# Gasoline drone for spraying crops

**Who needs it and why**
- Spraying contractors who work far from mains power and want to refuel from a can.
- We are a small firm and build each craft to order. Customers come back to us for single spares and repairs.

**Load and duty**
- Multirotor with a 50 kg payload and a 40 L spray tank
- 30 minutes of flight on one filling of petrol and oil (40 to 1); the spray tank is refilled several times in that time
- Sprays at least 8 L/min at 3 bar, at up to 7 m/s
- Holds height at full load while tilted 30 degrees into the wind
- Lands full on hard, level ground at 0.5 m/s, with or without power, and nothing stays bent

**Size and mass**
- At most 150 kg at take-off, the limit of the operators' licence
- At most 80 kg dry, so that four people can lift it
- At most 3.2 m across the turning blades
- At least 150 mm of ground clearance under everything but the landing gear

**Must fit**
- Spray outlets G3/8 and fuel ports G1/8, for the fittings that customers stock
- Spray tank filled through a 32 mm hose, from outside the body, at no more than 0.8 m above ground

**Safety and surroundings**
- Started from outside the rotors, and stopped by radio or by a button on the craft
- One flat battery must not bring it down
- Stops by itself short of an obstacle ahead, from 7 m/s
- Bears petrol, crop chemicals, dust and washing with a hose

**Service**
- The spray tank comes out, and any engine comes off, with hand tools while the craft stands on its landing gear

**Business**
- 60 craft a year
- Build cost of no more than $18,000, including the first year's share of tooling

The designer's answer:

## What 130 kg in the air asks for

I budget 70 kg dry, 50 kg of payload and 10 kg of fuel: 130 kg, or 1,275 N. A brimful fuel tank, which holds a reserve for landing, adds 2.2 kg. Tilted 30 degrees, the rotors must give 1,275 / cos 30° = 1,472 N. A 40 L tank lasts 4.8 minutes at 8.4 L/min, so the craft lands often, and landing sizes the legs.

## Turning petrol into lift

| Choice | Option | At the brief's limits | Result |
|---|---|---|---|
| Drive | An engine on each rotor | 28.5 kW at the shafts in hover | Chosen |
| | Generator and electric motors | At 92 % each, 28.5 / 0.85 = 34 kW from the engine, so about 18 % more fuel, plus motors and controllers | Loses on fuel and cost |
| | One engine, shafts to all rotors | Rotors share one speed, so each needs a variable-pitch hub; one failure drops the craft | Loses |
| Rotors | Six of 840 mm | 213 N each; with one dead, roll and pitch can still be held | Chosen |
| | Four of 1,029 mm, same disc area | 319 N each; one dead engine rolls it over | Loses |
| Frame | Aluminium tube | Six arms weigh 4.1 kg | Chosen |
| | Carbon tube, same size | 2.4 kg | Saves 1.7 kg that the 80 kg limit doesn't need, at a higher price |

The rotors stand 1,000 mm from the centre, so neighbours are also 1,000 mm apart. Fixed-pitch propellers keep the hubs simple; six throttles steer.

Rotor torque alone yaws weakly. The four rotors over the legs therefore lean 7 degrees sideways: 213 × sin 7° × 1 m adds 26 N m to each rotor's 8.1 N m. The two nose rotors lean towards each other. That takes 2 × 306 × sin 7° × cos 30° = 65 mm off their 160 mm gap, and leaves about 95 mm.

## Torque at each rotor and throttle

The engine is a bought 121 cc opposed twin, 8.8 kW at 7,500 rpm, which is 11.2 N m.

| State | Lift per rotor | Torque | Engine gives |
|---|---|---|---|
| Hover, about 5,600 rpm | 215 N | 8.1 N m | 9.5 N m continuous |
| 30 degrees of tilt | 245 N | 9.4 N m | 9.5 N m continuous |
| Full throttle, about 6,400 rpm | 290 N | 11.2 N m | 11.2 N m peak |

Lift and torque are estimates for a test stand. With a brimful fuel tank, 30 degrees of tilt ask for 250 N and 9.4 × 132.2 / 130 = 9.6 N m, a little over the continuous torque, for about the first two minutes. Hoses and leads make it longer, so the engine's maker has to allow it, or the engine must grow. There is no gearbox: the crankshaft's bearings carry the lift. Each throttle servo gives 1 N m, or 62 N on its 16 mm lever, and covers 75 degrees in 0.125 s. It stands on the carburettor, so that both shake together.

## Holding an engine that shakes

Each engine plate rides on four rubber isolators. An aluminium bush through each has a 24 mm head over an 18 mm hole, so torn rubber can't free the engine. Round the bush's 11 mm waist the engine can sway 1.5 mm each way. I estimate a twisting resonance at 50 to 70 Hz, under the 93 Hz firing in hover at full load, but run-up passes through it, and an empty craft hovers at about 70 Hz, on its edge. Rubber isolates only above √2 times its resonance, so before release softer isolators must bring it under 70 / √2 = 49 Hz.

## Arms, and the short grip of two of them

The arms are 70 × 1.2 mm tube. The front and rear pairs stand on legs; the two side arms rest on struts. At a side arm's outer clamp, full lift bends the tube by 290 × 0.788 = 229 N m, if its struts take none of it. On 4,390 mm³ that is 52 MPa, against a yield of 240 MPa. This arm's clamps are only 80 mm apart inside the narrow body, so the inner one sees 290 × 795 / 80 = 2.9 kN and the outer one 3.2 kN. They are milled blocks screwed to both decks. How the 2.5 mm decks bend under that pair of forces has to be worked out, and they must be thicker if they yield.

One leg arm serves both leans: an index screw enters its inner or its outer root hole. At the outer one, full lift gives 290 × 655 / 4,390 = 43 MPa, and about three times that at the hole's edge; its fatigue is still to be calculated.

## Legs that spring back

Each leg is 30 × 3 mm tube in 6061-T6, bent cold at R120. The tube keeps its temper, but the outer fibre stretches 15 / 120 = 12.5 %, close to T6's elongation at break, so the bend needs a trial; if it cracks, the leg must be bent in T4 and aged to T6. A loaded foot bears 235 mm out from the upright. With an estimated stiffness of 95 N/mm per foot, landing at 0.5 m/s with dead engines gives 319 + √(319² + 95,000 × 32.5 × 0.5²) = 1,254 N. The leg then sees 1,254 × 235 / 1,565 = 188 MPa in bending and 5 MPa along its length, 193 MPa in all.

## Forty litres that slosh, and must come out

The spray tank hangs on two rails under the body. Two bays moulded into it part three chambers, and a sump feeds two outlets. It slides out to the right once its hoses and plug, a stop, two struts and one long frame tube are off, so the long tubes are bolted where the short ones are bonded and pinned. The filler stands outside the right wall.

## Made sixty times a year

| Pieces | Material | Process | What it asks of the shape |
|---|---|---|---|
| Decks, shells, rails, channels, straps, tank stops | 5052-H32, 1.2 to 4 mm | Laser and brake | Inside bend radius equal to the thickness |
| Arms, ties, struts, frame tubes, masts, lances | 6061-T6 tube | Sawn, drilled in jigs | Straight, with cross holes at most |
| Legs | 6061-T6 tube | Cold bending | R120 |
| Clamps, saddles, corner blocks, manifold lid | 6061-T6 | Milling | Outline from one side; R5.5 inside corners on the clamps |
| Manifolds | Acetal | Milling | Outline from one side; ports square to the flats |
| Arm caps, eyes, bushes, lance flanges | 6061-T6 | Turning | Round, then flats and cross holes |
| Engine and mount plates | 6061-T6 | Laser | Flat |
| Two tanks | HDPE | Rotational moulding | Even 3 mm wall, round corners |
| Canopy | HDPE | Vacuum forming | Leaning sides |
| Board boxes | PA12 | Powder printing | None that matters here |
| Two circuit boards | FR4 | Board line | Flat |

The $18,000 aim decides this: stock tube, bar and sheet for the frame, with moulds only for the tanks and canopy.

## Bought parts, hoses and leads

Engines, propellers, servos, pumps, nozzles, radars, radios and batteries are bought. Two 5 L/min pumps feed six nozzles of 1.4 L/min. In each arm run a harness, a starter lead, a fuel hose and a spray hose; they leave through two 20 mm holes at the tip.

Two 7.4 V packs feed every ignition and servo through separate diodes, so either flies the craft. If the third pack fails, the carburettors' own pumps still draw fuel. The stop button breaks, and the radio pulls down, one line; while it is low, all ignitions, pumps and starters are dead.

## Building and servicing it

1. Lower deck with saddles, rails, manifolds and pumps; then walls, arms and upper deck.
2. Fuel tank, batteries and electronics.
3. Collars, ties and legs; then spray tank, second long tube and struts.
4. Tips, lances and run-in engines; hoses and leads; canopy; propellers last.

Four bolts from below free an engine, once its hoses and plugs are off. Single spares unscrew, but bonded tubes are replaced with their eyes, caps, flanges or corner blocks.

## Check against the brief

| Target | Verdict |
|---|---|
| 50 kg payload, 40 L | 40 L met: 47 L to the brim; 50 kg to be tested with the lift |
| 30 min | To be tested, with the burn: the tank's 16.3 L, less 0.5 L that the pick-up leaves, give 15.8 / 0.47 L/min = 33.6 min. A tank of 14.6 L would give 30 min with no reserve, and a dry tank drops the craft. The flight controller lands the craft three minutes before the fuel is out, by minutes flown from a full tank. Minutes at more throttle than in hover count for more: held at 30 degrees of tilt, a full craft burns about 0.47 × (9.4 × √245) / (8.1 × √215) = 0.58 L/min, and is dry after 27 min. The measured burn sets that count, and if it comes to less than 30, the tank must grow again. The gauge can't call it: it stands 160 mm off the middle of a flat tank, so 5 degrees of tilt into the wind shifts the level there by 160 × tan 5° = 14 mm |
| 8 L/min at 3 bar, at 7 m/s | To be tested: at 3 bar the tips pass 6 × 1.4 = 8.4 L/min, and the 24 V pumps, on a pack at 22.2 V, give about 2 × 5 × 22.2 / 24 = 9.25 L/min, which leaves something for losses in the hoses. Tips of 1.7 L/min would pass 10.2, more than the pumps' 10 L/min at a full 24 V, and the pressure would settle under 3 bar. At 21 V the pumps would give 8.75 L/min and leave almost nothing, so the flight controller ends the spraying when the pack falls to 22.2 V; half an hour at 6 A takes 3 of its 10 Ah |
| 30 degrees of tilt | To be tested: 250 N needed with a brimful fuel tank, before hoses and leads are weighed, 290 N estimated at full throttle |
| Landing at 0.5 m/s | To be tested: 193 of 240 MPa in the leg, and about 195 with a brimful fuel tank |
| 150 kg at take-off | Met by estimate: 132 kg with a brimful fuel tank, plus hoses and leads |
| 80 kg dry | To be weighed: 70 kg without hoses and leads |
| 3.2 m across blades | Met: 2.84 m |
| 150 mm clearance | Met with an empty tank: 179 mm. Full, the legs give 319 / 95 = 3 mm and the HDPE floor sags, by how much must be found, with heat and creep; past 26 mm it needs ribs. The legs alone leave about 166 mm at the peak of that landing |
| G3/8, G1/8 | Met |
| 32 mm hose, 0.8 m high | Met: 42 mm bore, 632 mm high |
| Remote start, two ways to stop | Start and radio stop met by layout, and to be proved on each craft. Button missed for running engines: it lies between the two nose rotors, so it only keeps stopped engines dead. A second button in the same line must stand on a boom from a side arm's end, outside the blades' circle; the boom's length has to be worked out, and a shake test must show that the button's contacts never open in flight, where that would stop all six engines |
| One flat battery | To be tested with each pack off in turn |
| Obstacle from 7 m/s | To be tested: 7² / (2 × 9.81 × tan 30°) = 4.3 m of braking; the radar sees 10 m, and the blades reach 0.9 m ahead of it, so 4.8 m or 0.7 s is left to react and tilt. If that is too short, the craft needs a longer-sighted radar |
| Petrol, chemicals, washing | To be tested: sealed board boxes, HDPE tanks, and a drum filter on each engine against dust. Both manifolds are acetal, since the fuel manifold closes the spray manifold's chamber, and aluminium ones would both stand bare in the spray. The canopy is HDPE, since petrol can attack ASA round the fuel filler; its fit over the body needs a trial, since it shrinks more than ASA in forming |
| Tank and engine service | Met by layout |
| $18,000 | Not costed; stock tube, few moulds and shared pieces serve it, but quotes for bought parts and tooling have to show it |

The model doesn't have the second stop button, its boom or the softer isolators, and no craft may be released before they are in.

These weak spots stay open:
- At 0.8 m/s with dead engines a leg reaches about 271 MPa and may take a set. Landing on one leg first is worse. The buyer has to say whether such landings count; if so, the legs need a thicker wall.
- With one engine dead, its opposite must close too. Four rotors give 1,160 N, so a full craft comes down, and yaw can't be held apart from roll and pitch. So nobody may be under or near a flying craft, and its manual must say so. A quick dump of spray, to under 1,160 / 9.81 = 118 kg, must be designed.
- Petrol engines answer a throttle slowly; gust response needs flight tests, after a sum with the lag measured on the stand.

design.py (build123d, millimetres) builds the pieces and their assembly, and ends with product, the parts list, where each made piece names the folder of its shop programs. Its other words: bodies: what moves as one, the first standing still; joins: how the copies of a body hold; joints: a tree, each at 0 in the pose drawn; loops: pins that close a linkage; cables: drawn only; order: each copy with the way it comes from, and how far; show: about six seconds of the product at work; carries: the load of its use; yearly: how many are made in a year; spec: the ratings, loads, sizes and flows of such a product; drives: what moves each axis; tools: tool points with their payload; balances: it walks, flies, swims or balances. Part 1 of 5:

FILE: design.py
"""Gasoline spraying hexacopter, 40 L: six two-stroke twins drive six rotors directly, over a braced tube frame."""
import math
from functools import cache

from build123d import *


# ---- Layout. The nose is +x. An arm's own frame has x outward and y anticlockwise, seen from above.
ROTOR_R = 1000
ARM_Z = 655
ARM_ANGLES = (30, 90, 150, 210, 270, 330)
LEG_ARMS, END_ARMS = (0, 2, 3, 5), (1, 4)  # arms that stand on a leg; arms that rest on two struts
LEAN = 7  # the rotors over the legs lean sideways, so that thrust adds to their yaw torque
LEANS = (-LEAN, 0, -LEAN, LEAN, 0, LEAN)
SPINS = (1, -1, 1, -1, 1, -1)  # 1 is anticlockwise; three engines have spark and starter set for each way
ENGINE_TURNS = (180, 0, 0, 180, 0, 180)  # unturned, an engine has its intake on -y
CRANK_ANGLES = (100, 70, 95, 120, 50, 80)
BLADE_TURNS = (0, 0, 60, 0, 0, -60)  # a propeller goes onto its hub's six screws in three ways
NOZZLE_TURNS = (90, 45, 0, 180, 180, 225)
CLEAR = {3: 3.4, 4: 4.5, 5: 5.5, 6: 6.6}  # clearance holes
CLINCH = {4: (5.4, 7.9, 2), 5: (6.4, 8.7, 2)}  # self-clinching nuts: hole, body and height
PITCH = {3: 0.5, 4: 0.7, 5: 0.8, 6: 1.0}
G18, G14, G38 = (9.73, 0.907), (13.16, 1.337), (16.66, 1.337)  # ISO 228 pipe threads: major diameter, pitch
SLIP = 0.1  # play of a tube in its socket
LEAD_IN = 0.6
INSIDE_R, OUTSIDE_R = 5.5, 3  # corners of the milled clamps

# ---- Arms and their clamps
ARM_D, ARM_WALL = 70, 1.2
ARM_FROM, ARM_TO = 110, 1084
ARM_PORT_D, COAX_D = 20, 6  # ways for hoses and leads
SPLIT = 0.5  # each half of a clamp stands this far off the arm's axis
RING_R = 41
INDEX_D = 5.1  # an M5 screw stands in such a hole at root and tip, and sets an arm's reach and lean
ROOT_W, ROOT_H, ROOT_T, ROOT_LUG, ROOT_BOLT = 100, 45, 14, 19, 44
ROOT_PAD_W, ROOT_SCREW, ROOT_TAP, ROOT_ACCESS_D = 54, 21, 9, 10  # a half's pad lies on its deck; the clamp's bolts pass the upper deck
ROOT_INNER, ROOT_OUTER_LEG, ROOT_OUTER_END = 125, 345, 205
FLANGE_W, FLANGE_T, FLANGE_BOSS_D, FLANGE_H, FLANGE_BOLT = 100, 6, 78, 24, 40
LEG_R, STRUT_R, MAST_R = 625, 790, 462  # collars along the arms
COLLAR_T, COLLAR_W, COLLAR_BOLT, CAP_LUG, SADDLE_LUG = 38, 136, 56, 9, 14
SOCKET_END, SOCKET_FLOOR, SOCKET_BOLT, SOCKET_ROUND, SOCKET_NECK = 85, 42, 68, 12, 48  # below the arm's axis
STRUT_PAD, YOKE_T, YOKE_W, YOKE_BOLT = 55, 24, 24, 11

# ---- Legs and bracing
LEG_D, LEG_WALL, LEG_BEND_R = 30, 3, 120
KNEE_Z, KNEE_ANGLE, FOOT_REACH, FOOT_TURN = 200, 45, 295, 37
FRAME_Z = 327
BRACE_D, BRACE_WALL = 25, 1
BLOCK_H, BLOCK_R, BLOCK_W, BLOCK_REACH, BLOCK_FLOOR, BLOCK_PIN = 36, 21, 33, 62, 24, 46
EAR_REACH, EAR_W, PINCH_AT, SLIT = 38, 22, 28, 2.5
LUG_T, LUG_AT, LUG_END = 12, 52, 12
SLEEVE_D, SLEEVE_L, SLEEVE_BOLT = 36, 54, 42
EYE_T, EYE_REACH, EYE_SHOULDER, EYE_PLUG, EYE_BORE, EYE_PIN, EYE_TIP = 8, 26, 6, 28, 16, 14, 11
EYE_W, EYE_NOSE, EYE_HOLLOW = 21, 5, 24
PIN_D, PIN_L, BLOCK_PIN_L = 4, 28, 35

# ---- Body
BODY_X, BODY_Y, FACET = 373, 230, 381  # the facets stand square to the leg arms
BODY_FROM, BODY_TO, SKIN = 590, 802, 1.2
PANEL_X, LAP_X = 302, 276
DECK_T, DECK_FLANGE, DECK_FACET, DECK_SCREW = 2.5, 19, 373, 12
LOWER_Z, UPPER_Z = ARM_Z - ROOT_H, ARM_Z + ROOT_H + DECK_T  # top faces of the decks
PANEL_SCREWS, NOSE_SCREWS = (-290, -170, -25, 25, 170, 290), (-85, 85)
DECK_EYE_D, HATCH, HATCH_AT = 170, (136, 78), (124, 174)  # manifolds and pumps lift out through these
DECK_WINDOW, DECK_WINDOW_AT, DECK_WINDOW_X = (56, 68), (222, 176), 150  # lightening in the lower deck, over the tank
ARM_HOLE_D = 76
VENT_D, VENT_PITCH, VENT_COLUMNS, VENT_ROWS, VENT_Z = 7, 14, 14, 3, 768
WHIP_AT, WHIP_L = (-140, 685), 215  # its socket lies between the decks, under the fuel tank
RAIL_T, RAIL_L, RAIL_LIP, RAIL_TOP, RAIL_TOP_L = 3, 456, 35, 26, 320
RAIL_SLOT, RAIL_SLOT_PITCH, RAIL_SLOT_Z = (76, 18), 104, 568
RAIL_SCREW_X, RAIL_SCREWS = 291, (-110, -55, 55, 110)
STOP_W, STOP_FROM, STOP_TO, STOP_T = 64, 568, 604, 4
STOP_PAD = (60, 12, 7)  # foam, between a stop and the tank
CANOPY_RIM, CANOPY_ROUND, CANOPY_GAP, CANOPY_WALL, CANOPY_SHEET = 797, 4, 2.5, 2.7, 3
CANOPY_STEPS = ((0, 0), (20, 1.6), (43, 21), (57, 62))  # height over the rim and inset of the inner face
VALLEY_X, HUMP_X, VALLEY_Z = 170, 255, 825
POST_AF, POST_AT, POST_TAP, POST_EDGE = 10, (282, 132), 14, 1

# ---- Tanks
TANK_X, TANK_Y, TANK_FROM, TANK_TO, TANK_WALL, TANK_ROUND = 307, 225, 305, 586, 3, 9  # 1 % of room on every side, for the moulding's scatter
HANGER_X, GROOVE_X, GROOVE_FROM, GROOVE_TO = 299, 266, 505, 548
BAY_FROM, BAY_TO, BAY_BACK, BAY_FLOOR, BAY_ROUND, BAY_DRAFT = 40, 238, -180, 385, 24, 1.5  # two bays in the top part three chambers against slosh
RIB_H, END_RIB, SIDE_RIB = 12, (34, 326, 490), (58, 403, 564)  # width, from and to
SUMP_TOP, SUMP_BOTTOM, SUMP_Z = (194, 94), (148, 48), 222
SUMP_ROUND = 40  # its corners, and its blend into the floor, which flexes there under a full load
OUTLET_X, OUTLET_BOSS = 80, (42, 20, 26)  # a welded boss: diameter, height, pilot
FILLER_AT, FILLER_W, FILLER_ROUND, NECK_Z = (115, -275), 96, 42, 632
FILLER_KNEE, FILLER_KNEE_R, FILLER_FOOT = 520, 90, 365  # from its knee it slopes down into the wall
NECK_D, NECK_CORE, NECK_PITCH, NECK_THREAD_Z = 60, 55, 6, 14  # S60 x 6 neck; its thread starts so far below the mouth
LEVEL_Z, LEVEL_THREAD, LEVEL_BOSS = 258, (16, 1.5), (30, 12, 22)  # in the sump, over the last litre
FUEL_SIZE, FUEL_WALL, FUEL_ROUND, PAD_D, PAD_H, PAD_AT = (400, 436, 103), 3, 14, 30, 15, (170, 110)  # two straps draw it onto four rubber pads
FUEL_NECK_AT, FUEL_NECK_Z, FUEL_BOSS, FUEL_PORT_AT, PAD_SQUEEZE = (0, 165), 854, (30, 16, 18), (170, -185), 1.5
FUEL_NECK_D, FUEL_NECK_CORE, FUEL_NECK_PITCH, FUEL_THREAD_Z = 40, 37, 3.5, 10  # 40 x 3.5 neck
FUEL_Z, FUEL_HOLE_D = UPPER_Z + PAD_H - PAD_SQUEEZE, FUEL_NECK_D + 18  # the canopy lifts over the shut cap
FUEL_SEAL_D, FUEL_SEAL_BORE, FUEL_SEAL_T, BUMPER, BUMPER_AT = 84, 35.5, 8, (20, 10), (100, 765)  # a collar under the canopy; side stops on the panels
STRAP_T, STRAP_W, STRAP_FOOT, STRAP_SCREW, STRAP_TAB, PACK_PLAY = 1.5, 24, 24, 16, 16, 0.5
FUEL_STRAP_T, FUEL_SPAN, FUEL_STRAP_H = 3, FUEL_SIZE[0] + 2, FUEL_Z + FUEL_SIZE[2] - UPPER_Z
FOAM, FOAM_SQUEEZED = (60, 20, 5), 3.5  # between a battery and its strap

# ---- Engine mount; heights are above the arm's axis
MOUNT, TIP_T, TIP_W, TIP_BOLT, TIP_LUG, TIP_TOP, TIP_EAR = 73, 22, 108, 47, 12, 52, 18
TIP_PAD, TIP_PAD_W, CHANNEL_SCREW = 46, 54, 19
TIP_POCKET_AT, TIP_POCKET = (43, 33), (22, 19)  # lightening, on the faces that the two saddles turn to each other
CHANNEL_T, CHANNEL_W, CHANNEL_H, CHANNEL_L, CHANNEL_HOLE_D = 2, 84, 77, 120, 22
MOUNT_PLATE_T, MOUNT_WINDOW, ENGINE_PLATE_T, LOBE_R, WAIST, ENGINE_EYE_D = 4, 96, 6, 16, 50, 66
ISOLATOR_D, ISOLATOR_H, ISOLATOR_NECK, REBOUND_D, REBOUND_H, BUSH_D, BUSH_HEAD, BUSH_EDGE = 26, 20, 18, 24, 5, 11, 3, 0.3
BUSH_FLATS, BUSH_TAP = 21, 20
ISOLATOR_BORE, ISOLATOR_SQUEEZE = 14, 2  # the rubber is so much longer than its bush
BUSH_FOOT, BUSH_RAMP, BUSH_SPIGOT = 3, 4, 1  # a bush fills the rubber's bore at its two ends only
ENGINE_PLATE_Z = TIP_TOP + MOUNT_PLATE_T + ISOLATOR_H
FOOT_Z, FOOT_BOLT = ENGINE_PLATE_Z + ENGINE_PLATE_T, 38  # four M6 on a 76 mm square
END_CAP_D, END_CAP_T, END_CAP_PLUG, END_CAP_WALL, END_CAP_EDGE = 74, 4, 12, 2, 1.5
END_CAP_R = ARM_D / 2 - ARM_WALL - SLIP / 2
LANCE_D, LANCE_WALL, LANCE_END = 20, 1.5, 372
LANCE_FLANGE_D, LANCE_FLANGE_T, LANCE_BOSS_D, LANCE_BOSS_L, LANCE_BOLT, LANCE_LEAD = 50, 4, 24, 55, 19, 0.4
LANCE_Z, CLIP_Z, NOZZLE_CAP_Z = -TIP_PAD - CHANNEL_T, -222, 60
MAST_D, MAST_WALL, MAST_FROM, MAST_TO = 12, 2, 40, 180
MAST_COLLAR_T, MAST_RING_R, MAST_BOSS, MAST_EAR, MAST_EAR_W, MAST_PINCH = 18, 39, 58, 56, 20, 48
MAST_GRUB = (MAST_FROM + MAST_BOSS) / 2  # grub screws hold mast and antenna, so that either comes off

# ---- Engine: opposed twin, 47 bore x 35 stroke = 121 cc
BORE, THROW, ROD_L, CROWN, SKIRT = 47, 17.5, 78, 23, 18
CASE, CASE_FROM, CASE_TO, CRANK_ROOM_R, NOSE_D, NOSE_TO = 42, 102, 204, 33, 50, 272
CYLINDER_ZS, INTAKE_Z = (166, 145), 156
FIN, FIN_FROM, FIN_PITCH, FINS, HEAD_FROM, HEAD_TO, PLUG_TO = (90, 96), 70, 7, 9, 128, 156, 168
JOURNAL_D, CRANKPIN_D, WRIST_D, ROD_W, WEB_R = 17, 16, 10, 10, 28
BEARING_D, BEARING_W, BEARING_ZS, SEAL_Z = 35, 10, (112, 189, 253), 264  # 6003, and a 17 x 30 x 7 lip seal
HUB_D, HUB_FROM, PROP_Z, HUB_CIRCLE, PILOT_D = 58, 274, 290, 30, 10  # 10 mm pilot, six M5 on a 30 mm circle
PROP_HUB_D, PROP_HUB_H, WASHER_D, WASHER_T, WASHER_EDGE = 70, 32, 46, 3, 0.5
BLADE = ((24, 44, 26), (70, 52, 17), (130, 72, 11), (200, 76, 8), (280, 66, 6), (360, 48, 4), (405, 30, 2.5), (420, 12, 1.5))  # radius, chord, thickness
PROP_PITCH, PROP_CAMBER = 152, 0.04
EXHAUST_X, EXHAUST_Y, EXHAUST_BOLT, CAN_D, CAN_Y = 100, 48, 17, 52, 80
HIGH_CAN, LOW_CAN = (-54, 86), (-51, 81)  # from and to, about the cylinder's axis
HIGH_PIPE, LOW_PIPE, PIPE_D, PIPE_DROP = 66, 84, 28, 26  # an outlet's reach from its can's axis, its diameter, and its place under the top
EXHAUST_GASKET_T, EXHAUST_SEAT, LOCK_WASHER = 1, 30, (5.4, 9, 1.8)  # long screws keep their stretch when the joint settles
STARTER_D, STARTER_Y, STARTER_FROM, STARTER_TO, STUB_D, STUB_FROM = 38, 76, 84, 196, 12, 92
CARB_FROM, CARB_TO, CARB_X, CARB_Z, THROAT_D, STACK_D, STACK_TO = 80, 128, 19, 20, 22, 38, 184
FILTER_D, FILTER_FROM, FILTER_TO = 86, 166, 264
THROTTLE_Y, LEVER, LINK_L, LEVER_X, BALL_X, NIPPLE_Y, NIPPLE_L = 98, 16, 52, 30, 4.5, 112, 14
THROTTLE_RANGE = (-40, 35)  # idle to full, about hover
BRACKET_T, BRACKET_X, BRACKET_FOOT, BRACKET_SCREWS = 2, 13, (-14, 38), ((-6, 95), (-6, 121))
SERVO, SERVO_AXIS, SERVO_HOLES, SERVO_EARS = (40.4, 20, 26.7, 10), 10.1, (49.5, 10), 54.5  # standard servo: length, width, below and above its ears
IGNITION, IGNITION_Z, IGNITION_SCREW = (75, 48, 24), -4, 44  # on the channel's side: cool, and on the still side of the isolators

# ---- Between and on the decks
MANIFOLD_AF, MANIFOLD_H, MANIFOLD_SCREW = 70, 21, 24
START_SWITCH_D, START_SWITCH_H = 80, 20  # the manifolds stand on it
OUTLET_PORTS, INLET_PORTS, PORT_DEPTH, PORT_DRILLED, PASSAGE_D, FEED_D = ARM_ANGLES, (60, 120), 8.5, 11, 5, 7
CHAMBER_D, CHAMBER_DEPTH, PASSAGE_L, O_RING, O_GROOVE, LID_T = 28, 17, 24, (33, 2), (2.8, 1.5), 3
SPRAY_PORT_Z = LOWER_Z + START_SWITCH_H + MANIFOLD_H / 2
FUEL_PORT_Z = SPRAY_PORT_Z + MANIFOLD_H
PUMP_AT, BARB_L = (66, 172), 16
SPRAY_PUMP, FUEL_PUMP = (56, 44, 112, SPRAY_PORT_Z - LOWER_Z), (36, 28, 80, 22)  # head, motor diameter, length, height of the axis
METER_L, GAUGE_AT = 48, (-160, -36)
BIG_PACK, BIG_PACK_AT, SMALL_PACK, SMALL_PACK_AT = (165, 64, 56), (-328, 0), (76, 23, 68), (250, 159)  # two small packs lie side by side
BOARD, BOARD_X, BOARD_T, BOARD_EDGE = (62, 146), 257, 1.6, 5  # the engine board lies in the nose, the pump board in the tail
BOX, BOX_INWARD, BOX_WALL, BOX_FLOOR, BOX_ROUND = (86, 188), 8, 3, 2.5, 6  # a sealed box round each board, with room for the plugs
BOX_LID_T, BOX_GASKET, BOX_GASKET_SQUEEZED, STANDOFF_H, LID_STANDOFF_H = 2, (6, 3), 2, 8, 25
ENTRY_SIDE, ENTRY_END, ENTRY_SILL, ENTRY_LIP = 130, 48, 8, 1.5  # notches in a box's walls, for the seals that the leads lie in
HARNESS_LANES = (9, 27, 45, -45, -27, -9)  # each engine's socket on the board
PUMP_LANES = {"fuel pump": (-56, 4), "fuel gauge": (-42, 3), "starter signal": (-28, 3), "starter feed": (-14, 6), "flow 1": (0, 3), "flow 2": (14, 3),
              "tank level": (28, 3), "pump 1": (42, 5), "pump 2": (56, 5)}  # each socket's place, and its lead's diameter
PACK_SOCKETS, LINK_SOCKET, KILL_SOCKET, STOP_SOCKET, PILOT_SOCKET = (-10, 10), -15, -4, 11, 16  # across the engine board's ends
PUMP_LINK_SOCKET, PUMP_PILOT_SOCKET = 17, -4.5  # across the pump board's end
PILOT_HEADER, HEADER_L = (PILOT_SOCKET, -29), 42  # upright on the engine board
AUTOPILOT, AUTOPILOT_AT, DAMPERS, DAMPER_H, DAMPER_NECK = (44, 70, 28), (341, 0), (30, 88), 12, 6
RADIO, RADIO_AT, RADIO_SCREW = (48, 40, 22), (245, -175), 31
RADAR, RADAR_SCREWS, RADAR_Z, LEAD_HOLE_D = (100, 60, 18), (76, 40), 762, 10  # it looks over the nose tie
ALTIMETER, ALTIMETER_AT, ALTIMETER_SCREW = (46, 70, 16), (430, 0, 618), 26  # 20 degrees clear of the tank and of the lower frame
OUTRIGGER_T, OUTRIGGER_SCREW = 3, 22
RISER_AT, RISER_D = (341, 78), 20
MASTER, MASTER_Z, MASTER_SCREW, MASTER_YS, MASTER_X = (22, 56, 28), 760, 24, (94, 68), -245  # two master switches in the nose, one in the left side
TOGGLE, CHARGE_PORT = (11, 12), (-10, 16)  # on a master switch: height and diameter
KILL_AT, KILL_D, HOSE_HOLE_D, LEVEL_LEAD_AT = (-80, 762), 16, 18, (-74, 680)

UP = (Align.CENTER, Align.CENTER, Align.MIN)
DOWN = (Align.CENTER, Align.CENTER, Align.MAX)
SIDES = (1, -1)
QUADRANTS = ((1, 1), (-1, 1), (-1, -1), (1, -1))


def cos(degrees):
    return math.cos(math.radians(degrees))


def sin(degrees):
    return math.sin(math.radians(degrees))


def polar(r, degrees, z=0):
    return Vector(r * cos(degrees), r * sin(degrees), z)


def facing(origin, z, x=None):
    """A place whose own z points the given way."""
    return Location(Plane(origin=origin, z_dir=z, x_dir=x))


def along_x(x, y=0, z=0):
    return facing((x, y, z), (1, 0, 0), (0, 1, 0))


def along_y(x, y, z=0):
    return facing((x, y, z), (0, 1, 0), (1, 0, 0))


def point(place, *p):
    return (place * Pos(*p)).position


def way(place, *v):
    return point(place, *(v or (0, 0, 1))) - place.position


# ---- Sizes that follow from the layout
LEG_AT = polar(LEG_R, ARM_ANGLES[0])
STRUT_LINE = Vector(0, STRUT_R) - LEG_AT
STRUT_ANGLE = math.degrees(math.atan2(STRUT_LINE.Y, STRUT_LINE.X))
YOKE_Z = ARM_Z - STRUT_PAD - YOKE_T / 2
TIE_Z = SPLIT + CAP_LUG + EYE_T / 2
EYE_TO_TUBE = EYE_REACH + EYE_SHOULDER
ARMS = [Pos(0, 0, ARM_Z) * Rot(0, 0, a) for a in ARM_ANGLES]


def tie_ends(k):
    """The tie from arm k to the next arm runs between two collar bolts."""
    return [point(ARMS[j], LEG_R if j in LEG_ARMS else STRUT_R, side * COLLAR_BOLT, TIE_Z) for j, side in ((k, 1), ((k + 1) % 6, -1))]


def strut_ends(sx, sy):
    """A strut's two eyes, and the way that their screws face."""
    along, out = polar(LUG_AT, STRUT_ANGLE), polar(1, STRUT_ANGLE - 90)
    aside = out * (LUG_T + EYE_T) / 2
    return [Vector(sx * v.X, sy * v.Y, v.Z) for v in (LEG_AT + along + aside + Vector(0, 0, FRAME_Z), Vector(0, STRUT_R, YOKE_Z) - along + aside, out)]


def tube_between(ends):
    return (ends[1] - ends[0]).length - 2 * EYE_TO_TUBE


LONG_TIE_L, SHORT_TIE_L, STRUT_L = tube_between(tie_ends(0)), tube_between(tie_ends(2)), tube_between(strut_ends(1, 1))
LONG_RAIL_L, SHORT_RAIL_L, RAIL_PIN = 2 * (LEG_AT.X - BLOCK_FLOOR), 2 * (LEG_AT.Y - BLOCK_FLOOR), BLOCK_PIN - BLOCK_FLOOR
ROOTS = [(k, r) for k in range(6) for r in (ROOT_INNER, ROOT_OUTER_LEG if k in LEG_ARMS else ROOT_OUTER_END)]
ROOT_BOLTS = [tuple(point(ARMS[k], r, s * ROOT_BOLT, 0))[:2] for k, r in ROOTS for s in SIDES]
CROWN_SCREWS = [tuple(point(ARMS[k], r, s * ROOT_SCREW, 0))[:2] for k, r in ROOTS for s in SIDES]
# One leg arm serves both leans: its inner hole gives one, its outer hole the other
INDEX_SCREWS = [tuple(point(ARMS[k], r, 0, 0))[:2] for k, r in ROOTS if (r == ROOT_INNER) == (LEANS[k] >= 0)]
DECK_SCREW_ZS = (LOWER_Z - DECK_SCREW, UPPER_Z - DECK_T + DECK_SCREW)
SPRAY_PUMPS = [Pos(s * PUMP_AT[0], PUMP_AT[1], LOWER_Z) * Rot(0, 0, 90 - 90 * s) for s in SIDES]
FUEL_PUMP_PLACE = Pos(PUMP_AT[0], -PUMP_AT[1], LOWER_Z)
FUEL_PORTS = [(s * FUEL_PORT_AT[0], FUEL_PORT_AT[1]) for s in SIDES]  # feed, return
FUEL_SEATS = [facing((*p, FUEL_Z), (0, 0, -1)) for p in (*FUEL_PORTS, GAUGE_AT)]
OUTLET_SEATS = [facing((s * OUTLET_X, 0, SUMP_Z), (0, 0, -1), (0, 1, 0)) for s in SIDES]
SUMP_SLOPE = (SUMP_TOP[1] - SUMP_BOTTOM[1]) / (TANK_FROM - SUMP_Z)
LEVEL_SEAT = facing((0, SUMP_BOTTOM[1] + SUMP_SLOPE * (LEVEL_Z - SUMP_Z), LEVEL_Z), (0, 1, -SUMP_SLOPE), (1, 0, 0))


def corners(dx, dy, at=(0, 0)):
    return [(at[0] + sx * dx / 2, at[1] + sy * dy / 2) for sx, sy in QUADRANTS]


def pump_feet(size):
    return corners(0.4 * size[2], size[1] + 14, (0.65 * size[2], 0))


BOARD_HOLES, BOXES = corners(BOARD[0] - 2 * BOARD_EDGE, BOARD[1] - 2 * BOARD_EDGE), [Rot(0, 0, turn) * Pos(BOARD_X, 0, UPPER_Z) for turn in (0, 180)]
BOARD_Z = BOX_FLOOR + STANDOFF_H  # heights in a box are above the deck
BOX_LID_Z, SOCKET_UP, HEADER_UP = BOARD_Z + BOARD_T + LID_STANDOFF_H, 15, 28
BOX_H = BOX_LID_Z - BOX_GASKET_SQUEEZED
FUEL_STRAPS = [Pos(0, s * PAD_AT[1], UPPER_Z) for s in SIDES]
BIG_PACK_PLACE, SMALL_PACK_PLACE = Pos(*BIG_PACK_AT, UPPER_Z) * Rot(0, 0, 90), Pos(*SMALL_PACK_AT, UPPER_Z) * Rot(0, 0, 90)
STRAP_SCREWS = [tuple(point(p, s * (span / 2 + STRAP_SCREW), 0, 0))[:2]
    for p, span in (*((p, FUEL_SPAN) for p in FUEL_STRAPS), (BIG_PACK_PLACE, BIG_PACK[0] + 2 * PACK_PLAY), (SMALL_PACK_PLACE, SMALL_PACK[0] + 2 * PACK_PLAY))
    for s in SIDES]
RADIO_SCREWS = [(side * RADIO_AT[0] + s * RADIO_SCREW, RADIO_AT[1]) for side in SIDES for s in SIDES]
BOARD_POSTS = [tuple(point(box, *hole, 0))[:2] for box in BOXES for hole in BOARD_HOLES]
DECK_WINDOWS = corners(2 * DECK_WINDOW_AT[0], 2 * DECK_WINDOW_AT[1]) + [(s * DECK_WINDOW_X, 0) for s in SIDES]
CANOPY_POSTS = corners(2 * POST_AT[0], 2 * POST_AT[1])
PUMP_SCREWS = [tuple(point(p, *f, 0))[:2] for p, size in (*((p, SPRAY_PUMP) for p in SPRAY_PUMPS), (FUEL_PUMP_PLACE, FUEL_PUMP)) for f in pump_feet(size)]
MANIFOLD_SCREWS = [(s * MANIFOLD_SCREW, 0) for s in SIDES]
LOWER_NUTS, UPPER_NUTS = PUMP_SCREWS + MANIFOLD_SCREWS, STRAP_SCREWS + RADIO_SCREWS
RAIL_HOLES = [(s * RAIL_SCREW_X, y) for s in SIDES for y in RAIL_SCREWS]
ALTIMETER_SCREWS = [(ALTIMETER_AT[0], s * ALTIMETER_SCREW) for s in SIDES]
OUTRIGGER_SCREWS = [(s * OUTRIGGER_SCREW, DECK_SCREW_ZS[0]) for s in SIDES]
LANCE_SCREWS = [tuple(polar(LANCE_BOLT, a))[:2] for a in (45, 135, 225, 315)]
IGNITION_SCREWS = [(s * IGNITION_SCREW, 0) for s in SIDES]
IGNITION_SEAT = facing((0, -CHANNEL_W / 2, IGNITION_Z), (0, -1, 0), (1, 0, 0))
SERVO_MID = THROTTLE_Y + SERVO[0] / 2 - SERVO_AXIS
SERVO_SCREWS = corners(*SERVO_HOLES, (SERVO_MID, LINK_L))
POST_L = CANOPY_RIM + CANOPY_STEPS[-1][0] - UPPER_Z


# ================================================================ Sketches and cutters that pieces share
def half_section(*points):
    """An (r, z) outline, to be revolved about z."""
    with BuildSketch(Plane.XZ) as section:
        with BuildLine():
            Polyline(*points, close=True)
        make_face()
    return section.sketch


def bent_section(points, t, plane):
    """Sheet of thickness t along a middle line, bent at an inside radius of t."""
    with BuildSketch(plane) as section:
        with BuildLine():
            FilletPolyline(*points, radius=1.5 * t)
        trace(line_width=t)
    return section.sketch


def hollow_corners(sketch):
    """The corners of an outline that a cutter can't reach."""
    face = sketch.faces()[0]
    inside = lambda v: sum(face.is_inside(Vector(v) + polar(0.3, a + 7)) for a in range(0, 360, 15))
    return [v for v in face.outer_wire().vertices() if inside(v) > 12]


def mirrored(*points):
    """A closed outline from its right half."""
    return [*points, *((-x, y) for x, y in reversed(points))]


def cutter(d, depth, lead=0):
    """A hole from z = 0 down, with a lead-in."""
    mouth = [(d / 2, -lead), (d / 2 + lead, 0)] if lead else [(d / 2, 0)]
    with BuildPart() as hole:
        revolve(half_section((0, 0), (0, -depth), (d / 2, -depth), *mouth))
    return hole.part


def drilled(d, depth):
    """A blind hole from z = 0 down, with the drill's point."""
    with BuildPart() as hole:
        revolve(half_section((0, 0), (0, -depth - 0.3 * d), (d / 2, -depth), (d / 2, 0)))
    return hole.part


def tap_depths(d, length):
    """Tap drill and its full depth for a blind thread."""
    return d - PITCH[d], length + 3 * PITCH[d]


def blind_thread(d, length):
    """A blind tapped hole from z = 0 down, with the drill's run-out and point."""
    core, deep = tap_depths(d, length)
    with BuildPart() as hole:
        add(drilled(core, deep))
        add(cutter(d, length))
    return hole.part


def octagon(x, y, facet):
    """The body's plan, from its half length, half width and the distance of its facets."""
    a = ARM_ANGLES[0]
    near, far = (facet - x * cos(a)) / sin(a), (facet - y * sin(a)) / cos(a)
    return mirrored((far, -y), (x, -near), (x, near), (far, y))


def pinned_tube(d, wall, length, holes=()):
    """A tube along z, with cross holes along x: (distance, diameter)."""
    with BuildPart() as tube:
        with BuildSketch():
            Circle(d / 2)
            Circle(d / 2 - wall, mode=Mode.SUBTRACT)
        extrude(amount=length)
        for z, hole in holes:
            with Locations((0, 0, z)):
                Cylinder(hole / 2, 2 * d, rotation=(0, 90, 0), mode=Mode.SUBTRACT)
    return tube.part


# ================================================================ Body
def deck_pan(rise):
    """A deck on z = 0 with four flanges, bent up (1) or down (-1), with holes for the panels' clinch nuts."""
    x, y = BODY_X - SKIN, BODY_Y - SKIN
    plan = octagon(x - 2 * DECK_T, y - 2 * DECK_T, DECK_FACET)
    mid, edge = DECK_T / 2, DECK_T / 2 + rise * (DECK_FLANGE - DECK_T / 2)
    with BuildPart() as pan:
        with BuildSketch():
            Polygon(*plan, align=None)
        extrude(amount=DECK_T)
        for plane, out, half in ((Plane.YZ, y, plan[3][0]), (Plane.XZ, x, plan[2][1])):
            extrude(bent_section([(-out + mid, edge), (-out + mid, mid), (out - mid, mid), (out - mid, edge)], DECK_T, plane), amount=half, both=True)
        with Locations(*flange_screws(rise)):
            add(cutter(CLINCH[4][0], DECK_T + 1), mode=Mode.SUBTRACT)
        with Locations(*CROWN_SCREWS):
            Hole(CLEAR[5] / 2)
    return pan.part


def flange_screws(rise):
    """Where the screws of the panels, and below those of the radar's bracket, enter a deck's flanges."""
    z = DECK_T / 2 + rise * (DECK_SCREW - DECK_T / 2)
    ends = [(s, y) for s in SIDES for y in NOSE_SCREWS] + [(1, y) for y, _ in OUTRIGGER_SCREWS if rise < 0]
    return [facing((x, s * (BODY_Y - SKIN), z), (0, s, 0)) for s in SIDES for x in PANEL_SCREWS] + [facing((s * (BODY_X - SKIN), y, z), (s, 0, 0)) for s, y in ends]


def make_lower_deck():
    with BuildPart() as deck:
        add(deck_pan(-1))
        with BuildSketch():
            with Locations((235, 0), (-235, 0)):
                RectangleRounded(80, 130, 20)  # lightening
            with Locations(*DECK_WINDOWS):
                RectangleRounded(*DECK_WINDOW, 16)
            with Locations((-HATCH_AT[0], -HATCH_AT[1])):
                SlotOverall(110, 50)  # drain of the fuel bay
            with Locations(*RAIL_HOLES):
                Circle(CLEAR[5] / 2)
            with Locations(*LOWER_NUTS):
                Circle(CLINCH[4][0] / 2)
        extrude(amount=DECK_T, mode=Mode.SUBTRACT)
    return deck.part


def make_upper_deck():
    with BuildPart() as deck:
        add(deck_pan(1))
        with BuildSketch():
            Circle(DECK_EYE_D / 2)
            with Locations(*corners(2 * HATCH_AT[0], 2 * HATCH_AT[1])):
                RectangleRounded(*HATCH, 16)
            with Locations((-175, 0), (175, 0)):
                RectangleRounded(64, 116, 20)
            with Locations(RISER_AT):
                Circle(RISER_D / 2)
            with Locations(*CANOPY_POSTS, *INDEX_SCREWS):
                Circle(CLEAR[5] / 2)
            with Locations(*ROOT_BOLTS):
                Circle(ROOT_ACCESS_D / 2)
            with Locations(*UPPER_NUTS):
                Circle(CLINCH[4][0] / 2)
            with Locations(*BOARD_POSTS):
                Circle(3 / 2)
            with Locations(*corners(*DAMPERS, AUTOPILOT_AT)):
                Circle(DAMPER_NECK / 2)
        extrude(amount=DECK_T, mode=Mode.SUBTRACT)
    return deck.part


def long_panel(holes):
    """A flat side of the body, drawn in x and height, with further holes: (x, height, diameter)."""
    with BuildPart() as panel:
        with BuildSketch():
            with Locations((0, (BODY_FROM + BODY_TO) / 2)):
                RectangleRounded(2 * PANEL_X, BODY_TO - BODY_FROM, 2)
            with Locations((0, ARM_Z)):
                Circle(ARM_D / 2 + 1, mode=Mode.SUBTRACT)
                with GridLocations(2 * FLANGE_BOLT, 2 * FLANGE_BOLT, 2, 2):
                    Circle(CLEAR[5] / 2, mode=Mode.SUBTRACT)
            with Locations(*[(x, z) for x in PANEL_SCREWS for z in DECK_SCREW_ZS]):
                Circle(CLEAR[4] / 2, mode=Mode.SUBTRACT)
            for x, z, d in holes:
                with Locations((x, z)):
                    Circle(d / 2, mode=Mode.SUBTRACT)
        extrude(amount=SKIN)
    return panel.part


def master_holes(at):
    """The holes of a master switch that stands at this place along a panel."""
    return [(at, MASTER_Z + up, d) for up, d in (*((s * MASTER_SCREW, CLEAR[3]) for s in SIDES), *((up, d + 0.5) for up, d in (TOGGLE, CHARGE_PORT)))]


def make_right_panel():
    return long_panel([(*WHIP_AT, 6.5)])  # SMA bulkhead socket


def make_left_panel():
    hoses = [*((s * PUMP_AT[0], SPRAY_PORT_Z, HOSE_HOLE_D) for s in SIDES), (-LEVEL_LEAD_AT[0], LEVEL_LEAD_AT[1], HOSE_HOLE_D)]
    return long_panel(hoses + master_holes(-MASTER_X))


def end_shell(holes):
    """An end of the body: two laps, two facets that the arms pass, and the end face with further holes: (y, height, diameter)."""
    plan = octagon(BODY_X - SKIN / 2, BODY_Y + SKIN / 2, FACET - SKIN / 2)
    with BuildPart() as shell:
        extrude(bent_section([(LAP_X, plan[0][1]), *plan[:4], (LAP_X, plan[3][1])], SKIN, Plane.XY.offset(BODY_FROM)), amount=BODY_TO - BODY_FROM, dir=(0, 0, 1))
        with Locations(*[facing(polar(FACET, a, ARM_Z), polar(1, a)) for a in (ARM_ANGLES[0], ARM_ANGLES[-1])]):
            add(cutter(ARM_HOLE_D, SKIN), mode=Mode.SUBTRACT)
        with Locations(*[facing((PANEL_SCREWS[-1], s * (BODY_Y + SKIN), z), (0, s, 0)) for s in SIDES for z in DECK_SCREW_ZS]):
            add(cutter(CLEAR[4], SKIN), mode=Mode.SUBTRACT)
        with BuildSketch(Plane.YZ.offset(BODY_X)):
            for y, z, d in [*holes, *((y, z, CLEAR[4]) for y in NOSE_SCREWS for z in DECK_SCREW_ZS)]:
                with Locations((y, z)):
                    Circle(d / 2)
        extrude(amount=-SKIN, mode=Mode.SUBTRACT)
    return shell.part


def make_nose_shell():
    screws = [(y, z, CLEAR[4]) for y, z in corners(*RADAR_SCREWS, (0, RADAR_Z)) + OUTRIGGER_SCREWS]
    leads = [(0, z, LEAD_HOLE_D) for z in (RADAR_Z, ARM_Z)]
    return end_shell([(*KILL_AT, KILL_D + 0.2), *leads, *screws, *(hole for y in MASTER_YS for hole in master_holes(y))])


def make_tail_shell():
    return end_shell([(p.position.X, VENT_Z + p.position.Y, VENT_D) for p in GridLocations(VENT_PITCH, VENT_PITCH, VENT_COLUMNS, VENT_ROWS)])


def make_tank_rail():
    """A slotted channel under the deck; the tank slides onto its lower lip."""
    web, top, lip = TANK_X - RAIL_T / 2, LOWER_Z - DECK_T - RAIL_T / 2, GROOVE_TO - RAIL_T / 2
    with BuildPart() as rail:
        extrude(bent_section([(TANK_X - RAIL_TOP, top), (web, top), (web, lip), (TANK_X - RAIL_LIP, lip)], RAIL_T, Plane.XZ), amount=RAIL_L / 2, both=True)
        with Locations(*[(TANK_X, s * (RAIL_TOP_L + RAIL_L) / 2, BODY_FROM - 1) for s in SIDES]):
            Box(100, RAIL_L, 40, align=UP, mode=Mode.SUBTRACT)  # room for the body's corners
        with BuildSketch(Plane.YZ.offset(TANK_X)):
            with Locations((0, RAIL_SLOT_Z)), GridLocations(RAIL_SLOT_PITCH, 0, 4, 1):
                RectangleRounded(*RAIL_SLOT, 5)
        extrude(amount=-RAIL_T, mode=Mode.SUBTRACT)
        with Locations(*[(RAIL_SCREW_X, y, top + RAIL_T / 2) for y in RAIL_SCREWS]):
            add(cutter(CLINCH[5][0], RAIL_T), mode=Mode.SUBTRACT)
    return rail.part


def make_tank_stop():
    with BuildPart() as stop:
        with BuildSketch():
            with Locations((0, (STOP_FROM + STOP_TO) / 2)):
                RectangleRounded(STOP_W, STOP_TO - STOP_FROM, 4)
            with Locations(*[(x, DECK_SCREW_ZS[0]) for x in PANEL_SCREWS[2:4]]):
                Circle(CLEAR[4] / 2, mode=Mode.SUBTRACT)
        extrude(amount=STOP_T)
    return stop.part


def make_radar_bracket():
    """It holds the height radar out ahead of the tank."""
    x, z = BODY_X + OUTRIGGER_T / 2, ALTIMETER_AT[2] + OUTRIGGER_T / 2
    with BuildPart() as bracket:
        extrude(bent_section([(x, BODY_FROM + 1), (x, z), (ALTIMETER_AT[0] + ALTIMETER[0] / 2, z)], OUTRIGGER_T, Plane.XZ), amount=ALTIMETER[1] / 2, both=True)
        with Locations(*[(*p, z) for p in ALTIMETER_SCREWS]):
            Hole(CLEAR[4] / 2)
        with Locations(ALTIMETER_AT):
            Hole(LEAD_HOLE_D / 2)
        with Locations(*[along_x(BODY_X + OUTRIGGER_T, *p) for p in OUTRIGGER_SCREWS]):
            add(cutter(CLEAR[4], OUTRIGGER_T), mode=Mode.SUBTRACT)
    return bracket.part


def moved_out(points, by):
    """A polyline moved to its left, with mitred corners."""
    p = [Vector(*v) for v in points]
    left = [Vector(a.Y - b.Y, b.X - a.X).normalized() for a, b in zip(p, p[1:])]
    mitres = [left[0], *((a + b) / (1 + a.dot(b)) for a, b in zip(left, left[1:])), left[-1]]
    return [tuple(v + m * by)[:2] for v, m in zip(p, mitres)]


@cache
def canopy_form(wall=0):
    """The canopy's inner face, or its outer one, as a solid: a faceted lid, low over the fuel tank and humped over the two bays."""
    top, (skirt, lean) = CANOPY_RIM + CANOPY_STEPS[-1][0], CANOPY_STEPS[1]
    flank = [(-lean, CANOPY_RIM - skirt), *((inset, CANOPY_RIM + rise) for rise, inset in CANOPY_STEPS[1:]), (BODY_Y, top)]
    valley = [(0, VALLEY_Z), (VALLEY_X, VALLEY_Z), (2 * HUMP_X - VALLEY_X, 2 * top - VALLEY_Z)]
    with BuildPart() as form:
        for inset, z in moved_out(flank, wall)[:-1]:
            with BuildSketch(Plane.XY.offset(z)):
                Polygon(*octagon(BODY_X + CANOPY_GAP - inset, BODY_Y + SKIN + CANOPY_GAP - inset, FACET + CANOPY_GAP - inset), align=None)
        loft(ruled=True)
        with BuildSketch(Plane.XZ):
            Polygon(*mirrored(*moved_out(valley, wall)[1:]), align=None)
        extrude(amount=BODY_X, both=True, mode=Mode.SUBTRACT)
        ridges = lambda e: e.center().Z > CANOPY_RIM - skirt + 1 and not (abs(abs(e.center().X) - VALLEY_X) < 1 and abs(e.center().Y) < 1)
        fillet(form.edges().filter_by(ridges), CANOPY_ROUND + wall)
    return form.part


def make_canopy():
    with BuildPart() as canopy:
        add(canopy_form(CANOPY_WALL))
        add(canopy_form(), mode=Mode.SUBTRACT)
        split(bisect_by=Plane.XY.offset(CANOPY_RIM))
        with Locations(*CANOPY_POSTS):
            Cylinder(CLEAR[5] / 2, 900, align=UP, mode=Mode.SUBTRACT)
        with Locations(FUEL_NECK_AT):
            Cylinder(FUEL_HOLE_D / 2, 900, align=UP, mode=Mode.SUBTRACT)
    return canopy.part


def make_canopy_post():
    with BuildPart() as post:
        with BuildSketch():
            RegularPolygon(POST_AF / 2, 6, major_radius=False)
        extrude(amount=POST_L)
        r = POST_AF / 2
        revolve(half_section((0, 0), (r, 0), (r + POST_EDGE, POST_EDGE), (r + POST_EDGE, POST_L - POST_EDGE), (r, POST_L), (0, POST_L)), mode=Mode.INTERSECT)
        with Locations(Pos(0, 0, POST_L), Rot(180, 0, 0)):
            add(blind_thread(5, POST_TAP), mode=Mode.SUBTRACT)
    return post.part


def root_half(side):
    """Half of the clamp at an arm's root, with a pad that is screwed to the upper (1) or lower (-1) deck."""
    with BuildPart() as half:
        add(half_clamp(ROOT_T, ROOT_W / 2, ROOT_LUG, side, [(ROOT_PAD_W / 2, z) for z in sorted((0, side * ROOT_H))]))
        with Locations(*[facing((0, s * ROOT_SCREW, side * ROOT_H), (0, 0, side)) for s in SIDES]):
            add(blind_thread(5, ROOT_TAP), mode=Mode.SUBTRACT)
    return half.part


def make_root_saddle():
    with BuildPart() as saddle:
        add(root_half(-1))
        with Locations(*[(0, s * ROOT_BOLT) for s in SIDES]):
            Hole(5 / 2)
    return saddle.part


def make_root_clamp():
    """Two bolts draw it onto the arm and its saddle."""
    with BuildPart() as clamp:
        add(root_half(1))
        with Locations(*[(0, s * ROOT_BOLT) for s in SIDES]):
            Hole(CLEAR[5] / 2)
        Hole(5 / 2)  # for the index screw
    return clamp.part


def make_root_flange():
    with BuildPart() as flange:
        with BuildSketch():
            RectangleRounded(FLANGE_W, FLANGE_W, 8)
            with GridLocations(2 * FLANGE_BOLT, 2 * FLANGE_BOLT, 2, 2):
                Circle(CLEAR[5] / 2, mode=Mode.SUBTRACT)
        extrude(amount=FLANGE_T)
        Cylinder(FLANGE_BOSS_D / 2, FLANGE_H, align=UP)
        with Locations((0, 0, FLANGE_H)):
            add(cutter(ARM_D + 2 * SLIP, FLANGE_H, LEAD_IN), mode=Mode.SUBTRACT)
    return flange.part


def strap(span, height, width, t):
    """A hat of sheet that two screws draw down on a tank or a battery."""
    x, foot = span / 2 + t / 2, span / 2 + STRAP_FOOT
    with BuildPart() as hat:
        extrude(bent_section([(-foot, t / 2), (-x, t / 2), (-x, height + t / 2), (x, height + t / 2), (x, t / 2), (foot, t / 2)], t, Plane.XZ),
                amount=width / 2, both=True)
        with Locations(*[(s * (span / 2 + STRAP_SCREW), 0) for s in SIDES]):
            Hole(CLEAR[4] / 2)
    return hat.part


def make_fuel_tank_strap():
    return strap(FUEL_SPAN, FUEL_STRAP_H, STRAP_W, FUEL_STRAP_T)


def battery_strap(pack, width):
    """Two tabs keep the battery from sliding out sideways."""
    y, top = pack[1] / 2 + STRAP_T / 2 + PACK_PLAY, pack[2] + FOAM_SQUEEZED + STRAP_T / 2
    with BuildPart() as hat:
        add(strap(pack[0] + 2 * PACK_PLAY, pack[2] + FOAM_SQUEEZED, width, STRAP_T))
        extrude(bent_section([(-y, top - STRAP_TAB), (-y, top), (y, top), (y, top - STRAP_TAB)], STRAP_T, Plane.YZ), amount=STRAP_W / 2, both=True)
    return hat.part


def make_pump_battery_strap():
    return battery_strap(BIG_PACK, 2 * STRAP_W)


def make_ignition_battery_strap():
    return battery_strap((SMALL_PACK[0], 2 * SMALL_PACK[1], SMALL_PACK[2]), STRAP_W)


def bare_board():
    with BuildPart() as bare:
        with BuildSketch():
            RectangleRounded(*BOARD, 3)
            with Locations(*BOARD_HOLES):
                Circle(3.2 / 2, mode=Mode.SUBTRACT)
        extrude(amount=BOARD_T)
    return bare.part


def make_engine_board():
    return bare_board()


def make_pump_board():
    return bare_board()


def box_plan(inset=0):
    """A board box's outline, about the middle of its board."""
    with BuildSketch() as plan:
        with Locations((-BOX_INWARD, 0)):
            RectangleRounded(BOX[0] - 2 * inset, BOX[1] - 2 * inset, max(BOX_ROUND - inset, 1))
    return plan.sketch


def make_board_box():
    """It keeps spray, wash water and petrol off a board. The leads are laid into three notches, with their plugs on."""
    with BuildPart() as box:
        extrude(box_plan(), amount=BOX_H)
        with BuildSketch(Plane.XY.offset(BOX_FLOOR)):
            add(box_plan(BOX_WALL))
        extrude(amount=BOX_H, mode=Mode.SUBTRACT)
        with BuildSketch(Plane.XY.offset(ENTRY_SILL)):
            Rectangle(ENTRY_END, BOX[1])
            with Locations((-BOX_INWARD - BOX[0] / 2, 0)):
                Rectangle(2 * BOX_WALL, ENTRY_SIDE)
        extrude(amount=BOX_H, mode=Mode.SUBTRACT)
        with Locations(*BOARD_HOLES):
            Hole(CLEAR[3] / 2)
    return box.part


def make_box_lid():
    with BuildPart() as lid:
        with BuildSketch():
            add(box_plan())
            with Locations(*BOARD_HOLES):
                Circle(CLEAR[3] / 2, mode=Mode.SUBTRACT)
        extrude(amount=BOX_LID_T)
    return lid.part


# ================================================================ Tanks and manifolds
NECK_BORE, FUEL_NECK_BORE, CREASE_R = 42, 25, 3  # a neck is moulded shut, and cut open

RIDGE_ROOT, RIDGE_CREST, RIDGE_SUNK = 0.3, 0.08, 0.3  # half widths of a moulded thread, in pitches; how far it is sunk into its wall


def thread_ridge(root_d, crest_d, pitch):
    """One right-handed turn of a coarse moulded thread, from the x axis upward."""
    root, crest = root_d / 2, crest_d / 2
    sunk = root + math.copysign(RIDGE_SUNK, root - crest)
    flank = [(sunk, RIDGE_ROOT * pitch), (crest, RIDGE_CREST * pitch)]
    with BuildPart() as ridge:
        with BuildLine() as turn:
            Helix(pitch, pitch, root)
        sweep(half_section(*flank, *((r, -z) for r, z in reversed(flank))), turn.line, is_frenet=True)
    return ridge.part


def tank_filler(wall=0):
    """A round-nosed chute, level with the top, so that no pocket is left behind the neck."""
    nose = FILLER_AT[1] - FILLER_W / 2
    knee, foot = Vector(nose, FILLER_KNEE), Vector(-TANK_Y, FILLER_FOOT)
    front = moved_out([(nose, TANK_TO - wall), knee, foot + (foot - knee) / 4], wall)
    with BuildPart() as filler:
        with BuildSketch(Plane.YZ.offset(FILLER_AT[0])) as side:
            Polygon(*front, (0, front[-1][1]), (0, TANK_TO - wall), align=None)
            fillet(side.vertices().sort_by_distance((*front[1], 0))[0], FILLER_KNEE_R - wall)
        extrude(amount=FILLER_W / 2 - wall, both=True)
        fillet(filler.edges().filter_by(lambda e: e.center().Y < -TANK_Y and e.bounding_box().size.Z > 1), FILLER_ROUND - wall)
    return filler.part


def tank_bay(side, wall=0):
    """A core of the mould's left half. It is open to the top and to the left, and its draft drains it."""
    length = TANK_Y - BAY_BACK + wall
    width, height, draft = BAY_TO - BAY_FROM + 2 * wall, 2 * (TANK_TO - BAY_FLOOR + wall), length * sin(BAY_DRAFT) / cos(BAY_DRAFT)
    with BuildPart() as bay:
        with Locations((side * (BAY_FROM + BAY_TO) / 2, TANK_Y - length / 2, TANK_TO)):
            Wedge(width, length, height, draft, draft, width - draft, height - draft, rotation=(0, 0, 180))
        fillet(bay.edges().filter_by(lambda e: e.center().Y < TANK_Y - 1), BAY_ROUND + wall)
    return bay.part


def tank_sump(wall=0):
    slopes = [moved_out([(0, SUMP_Z), (b, SUMP_Z), (t, TANK_FROM), (t, TANK_TO)], wall)[1:3] for t, b in zip(SUMP_TOP, SUMP_BOTTOM)]
    height = TANK_FROM + 2 * TANK_ROUND - SUMP_Z
    (x, out_x), (y, out_y) = [(2 * a[0], height * (b[0] - a[0]) / (b[1] - a[1])) for a, b in slopes]
    with BuildPart() as sump:
        with Locations((0, 0, SUMP_Z + wall + height / 2)):
            Wedge(x, height, y, -out_x, -out_y, x + out_x, y + out_y, rotation=(90, 0, 0))
        fillet(sump.edges().group_by(Axis.Z)[1], SUMP_ROUND - wall)
        fillet(sump.edges().group_by(Axis.Z)[0], TANK_ROUND + 1 - wall)
    return sump.part


@cache
def spray_tank_form(wall=0):
    """The outside of the spray tank, or the room in it: one moulding that holds 47 L to the brim."""
    r, side = TANK_ROUND - wall, TANK_Y - wall
    flank = [(0, TANK_FROM), (TANK_X, TANK_FROM), (TANK_X, GROOVE_FROM), (GROOVE_X, GROOVE_FROM), (GROOVE_X, GROOVE_TO), (HANGER_X, GROOVE_TO), (HANGER_X, TANK_TO),
        (0, TANK_TO)]
    with BuildPart() as form:
        with BuildSketch(Plane.XZ) as section:
            Polygon(*mirrored(*moved_out(flank, wall)[1:-1]), align=None)
            fillet(section.vertices().filter_by(lambda v: abs(v.X) > GROOVE_X + 1), r)
            fillet(section.vertices().filter_by(lambda v: abs(v.X) < GROOVE_X + 1), TANK_ROUND - 2 + wall)
        extrude(amount=side, both=True)
        add(tank_filler(wall))
        on_filler = lambda e: abs(e.center().X - FILLER_AT[0]) < FILLER_W / 2 + 1 and TANK_FROM + TANK_ROUND < e.center().Z < TANK_TO - TANK_ROUND
        fillet([e for e in creases(form.part) if on_filler(e)], CREASE_R + wall)
        add([tank_bay(s, wall) for s in SIDES], mode=Mode.SUBTRACT)
        fillet(creases(form.part, NECK_Z), r - 1)
        with BuildPart() as ribs:
            for plane, face, (width, low, high), both in ((Plane.YZ, TANK_X, END_RIB, True), (Plane.XZ, TANK_Y, SIDE_RIB, False)):
                with BuildSketch(plane.offset(face - TANK_ROUND)), Locations((0, (low + high) / 2)):
                    RectangleRounded(width - 2 * wall, high - low - 2 * wall, TANK_ROUND + 5 - wall)
                rib = extrude(amount=TANK_ROUND + RIB_H - wall)
                if both:
                    mirror(rib, plane)
            fillet(ribs.edges().filter_by(lambda e: abs(e.center().X) > TANK_X + RIB_H / 2 or abs(e.center().Y) > TANK_Y + RIB_H / 2), r - 1)
        add(tank_sump(wall))
        fillet(creases(form.part, TANK_FROM + TANK_ROUND), SUMP_ROUND + wall)
        with Locations((*FILLER_AT, NECK_Z - wall)):
            Cylinder(NECK_CORE / 2 - wall, NECK_Z - TANK_TO + TANK_ROUND, align=DOWN)
        fillet(creases(form.part), CREASE_R + wall)
        if not wall:
            with Locations((*FILLER_AT, NECK_Z - NECK_THREAD_Z)):
                add(thread_ridge(NECK_CORE, NECK_D, NECK_PITCH))
    return form.part


def creases(solid, top=None):
    """The sharp edges of a form, other than the top of its neck."""
    top, faces = top or solid.bounding_box().max.Z, {}
    for face in solid.faces():
        for edge in face.edges():
            faces.setdefault(edge, []).append(face)
    return [e for e, f in faces.items() if len(f) == 2 and (e @ 0.5).Z < top - 1 and f[0].normal_at(e @ 0.5).dot(f[1].normal_at(e @ 0.5)) < 0.95]


def hollowed(form, wall, mouth, bore):
    """What a rotational mould leaves of its form, with the neck cut open."""
    with BuildPart() as tank:
        add(form())
        with BuildPart(mode=Mode.SUBTRACT) as room:
            add(form(wall))
            fillet(room.edges().group_by(Axis.Z)[-1], 2.2)  # powder gathers in the neck's corner
        with Locations(mouth):
            add(cutter(bore, wall + 1), mode=Mode.SUBTRACT)
    return tank.part


def make_spray_tank():
    with BuildPart() as tank:
        add(hollowed(spray_tank_form, TANK_WALL, (*FILLER_AT, NECK_Z), NECK_BORE))
        with Locations(*OUTLET_SEATS):
            add(cutter(OUTLET_BOSS[2], TANK_WALL + 1), mode=Mode.SUBTRACT)
        with Locations(LEVEL_SEAT):
            add(cutter(LEVEL_BOSS[2], TANK_WALL + 1), mode=Mode.SUBTRACT)
    return tank.part


@cache
def fuel_tank_form(wall=0):
    """The outside of the fuel tank, or the room in it: 16.3 L, with a reserve for landing."""
    with BuildPart() as form:
        with Locations((0, 0, FUEL_Z + wall)):
            Box(*(side - 2 * wall for side in FUEL_SIZE), align=UP)
        fillet(form.edges(), FUEL_ROUND - wall)
        with Locations((*FUEL_NECK_AT, FUEL_Z + 40)):
            Cylinder(FUEL_NECK_CORE / 2 - wall, FUEL_NECK_Z - wall - FUEL_Z - 40, align=UP)
        fillet(creases(form.part), CREASE_R + wall)
        if not wall:
            with Locations((*FUEL_NECK_AT, FUEL_NECK_Z - FUEL_THREAD_Z)):
                add(thread_ridge(FUEL_NECK_CORE, FUEL_NECK_D, FUEL_NECK_PITCH))
    return form.part


def make_fuel_tank():
    with BuildPart() as tank:
        add(hollowed(fuel_tank_form, FUEL_WALL, (*FUEL_NECK_AT, FUEL_NECK_Z), FUEL_NECK_BORE))
        with Locations(*FUEL_SEATS):
            add(cutter(FUEL_BOSS[2], FUEL_WALL + 1), mode=Mode.SUBTRACT)
    return tank.part


def port(angle):
    return facing(polar(MANIFOLD_AF / 2, angle), polar(1, angle), (0, 0, 1))


def make_manifold():
    """Two G1/4 inlets and six G1/8 outlets round a chamber; one block serves the spray, one the fuel."""
    with BuildPart() as block:
        with BuildSketch():
            RegularPolygon(MANIFOLD_AF / 2, 12, major_radius=False, rotation=15)
            with Locations(*MANIFOLD_SCREWS):
                Circle(CLEAR[4] / 2, mode=Mode.SUBTRACT)
        extrude(amount=MANIFOLD_H / 2, both=True)
        with Locations((0, 0, MANIFOLD_H / 2)):
            add(cutter(CHAMBER_D, CHAMBER_DEPTH), mode=Mode.SUBTRACT)
        with BuildSketch(Plane.XY.offset(MANIFOLD_H / 2)):
            Circle((O_RING[0] + O_RING[1] + O_GROOVE[0]) / 2)
            Circle((O_RING[0] + O_RING[1] - O_GROOVE[0]) / 2, mode=Mode.SUBTRACT)
        extrude(amount=-O_GROOVE[1], mode=Mode.SUBTRACT)
        for angles, (d, pitch), passage in ((OUTLET_PORTS, G18, PASSAGE_D), (INLET_PORTS, G14, FEED_D)):
            for angle in angles:
                with Locations(port(angle)):
                    add(cutter(d, PORT_DEPTH), mode=Mode.SUBTRACT)
                    add(drilled(round(d - pitch, 1), PORT_DRILLED), mode=Mode.SUBTRACT)
                    add(cutter(passage, PASSAGE_L), mode=Mode.SUBTRACT)
    return block.part


def make_manifold_lid():
    with BuildPart() as lid:
        with BuildSketch():
            Circle(MANIFOLD_SCREW + 8)
            with Locations(*MANIFOLD_SCREWS):
                Circle(CLEAR[4] / 2, mode=Mode.SUBTRACT)
        extrude(amount=LID_T)
    return lid.part


# ================================================================ Arms, collars, legs and bracing
TIP_INDEX = (ROTOR_R - MOUNT, 0, INDEX_D)  # holes in one wall of an arm: distance from the craft's middle, angle from the rotor's axis, diameter
LEG_ARM_HOLES = ((ROOT_INNER, LEAN, INDEX_D), (ROOT_OUTER_LEG, -LEAN, INDEX_D), TIP_INDEX, (ROTOR_R, 0, ARM_PORT_D), (ROTOR_R, 180, ARM_PORT_D))
END_ARM_HOLES = ((ROOT_INNER, 0, INDEX_D), (MAST_R, 0, COAX_D), *LEG_ARM_HOLES[2:])


def arm_tube(holes):
    with BuildPart() as arm:
        add(pinned_tube(ARM_D, ARM_WALL, ARM_TO - ARM_FROM))
        for r, angle, d in holes:
            with Locations(facing(polar(ARM_D / 2, angle, r - ARM_FROM), polar(1, angle))):
                add(cutter(d, 4 * ARM_WALL), mode=Mode.SUBTRACT)
    return arm.part


def make_leg_arm():
    return arm_tube(LEG_ARM_HOLES)


def make_end_arm():
    return arm_tube(END_ARM_HOLES)
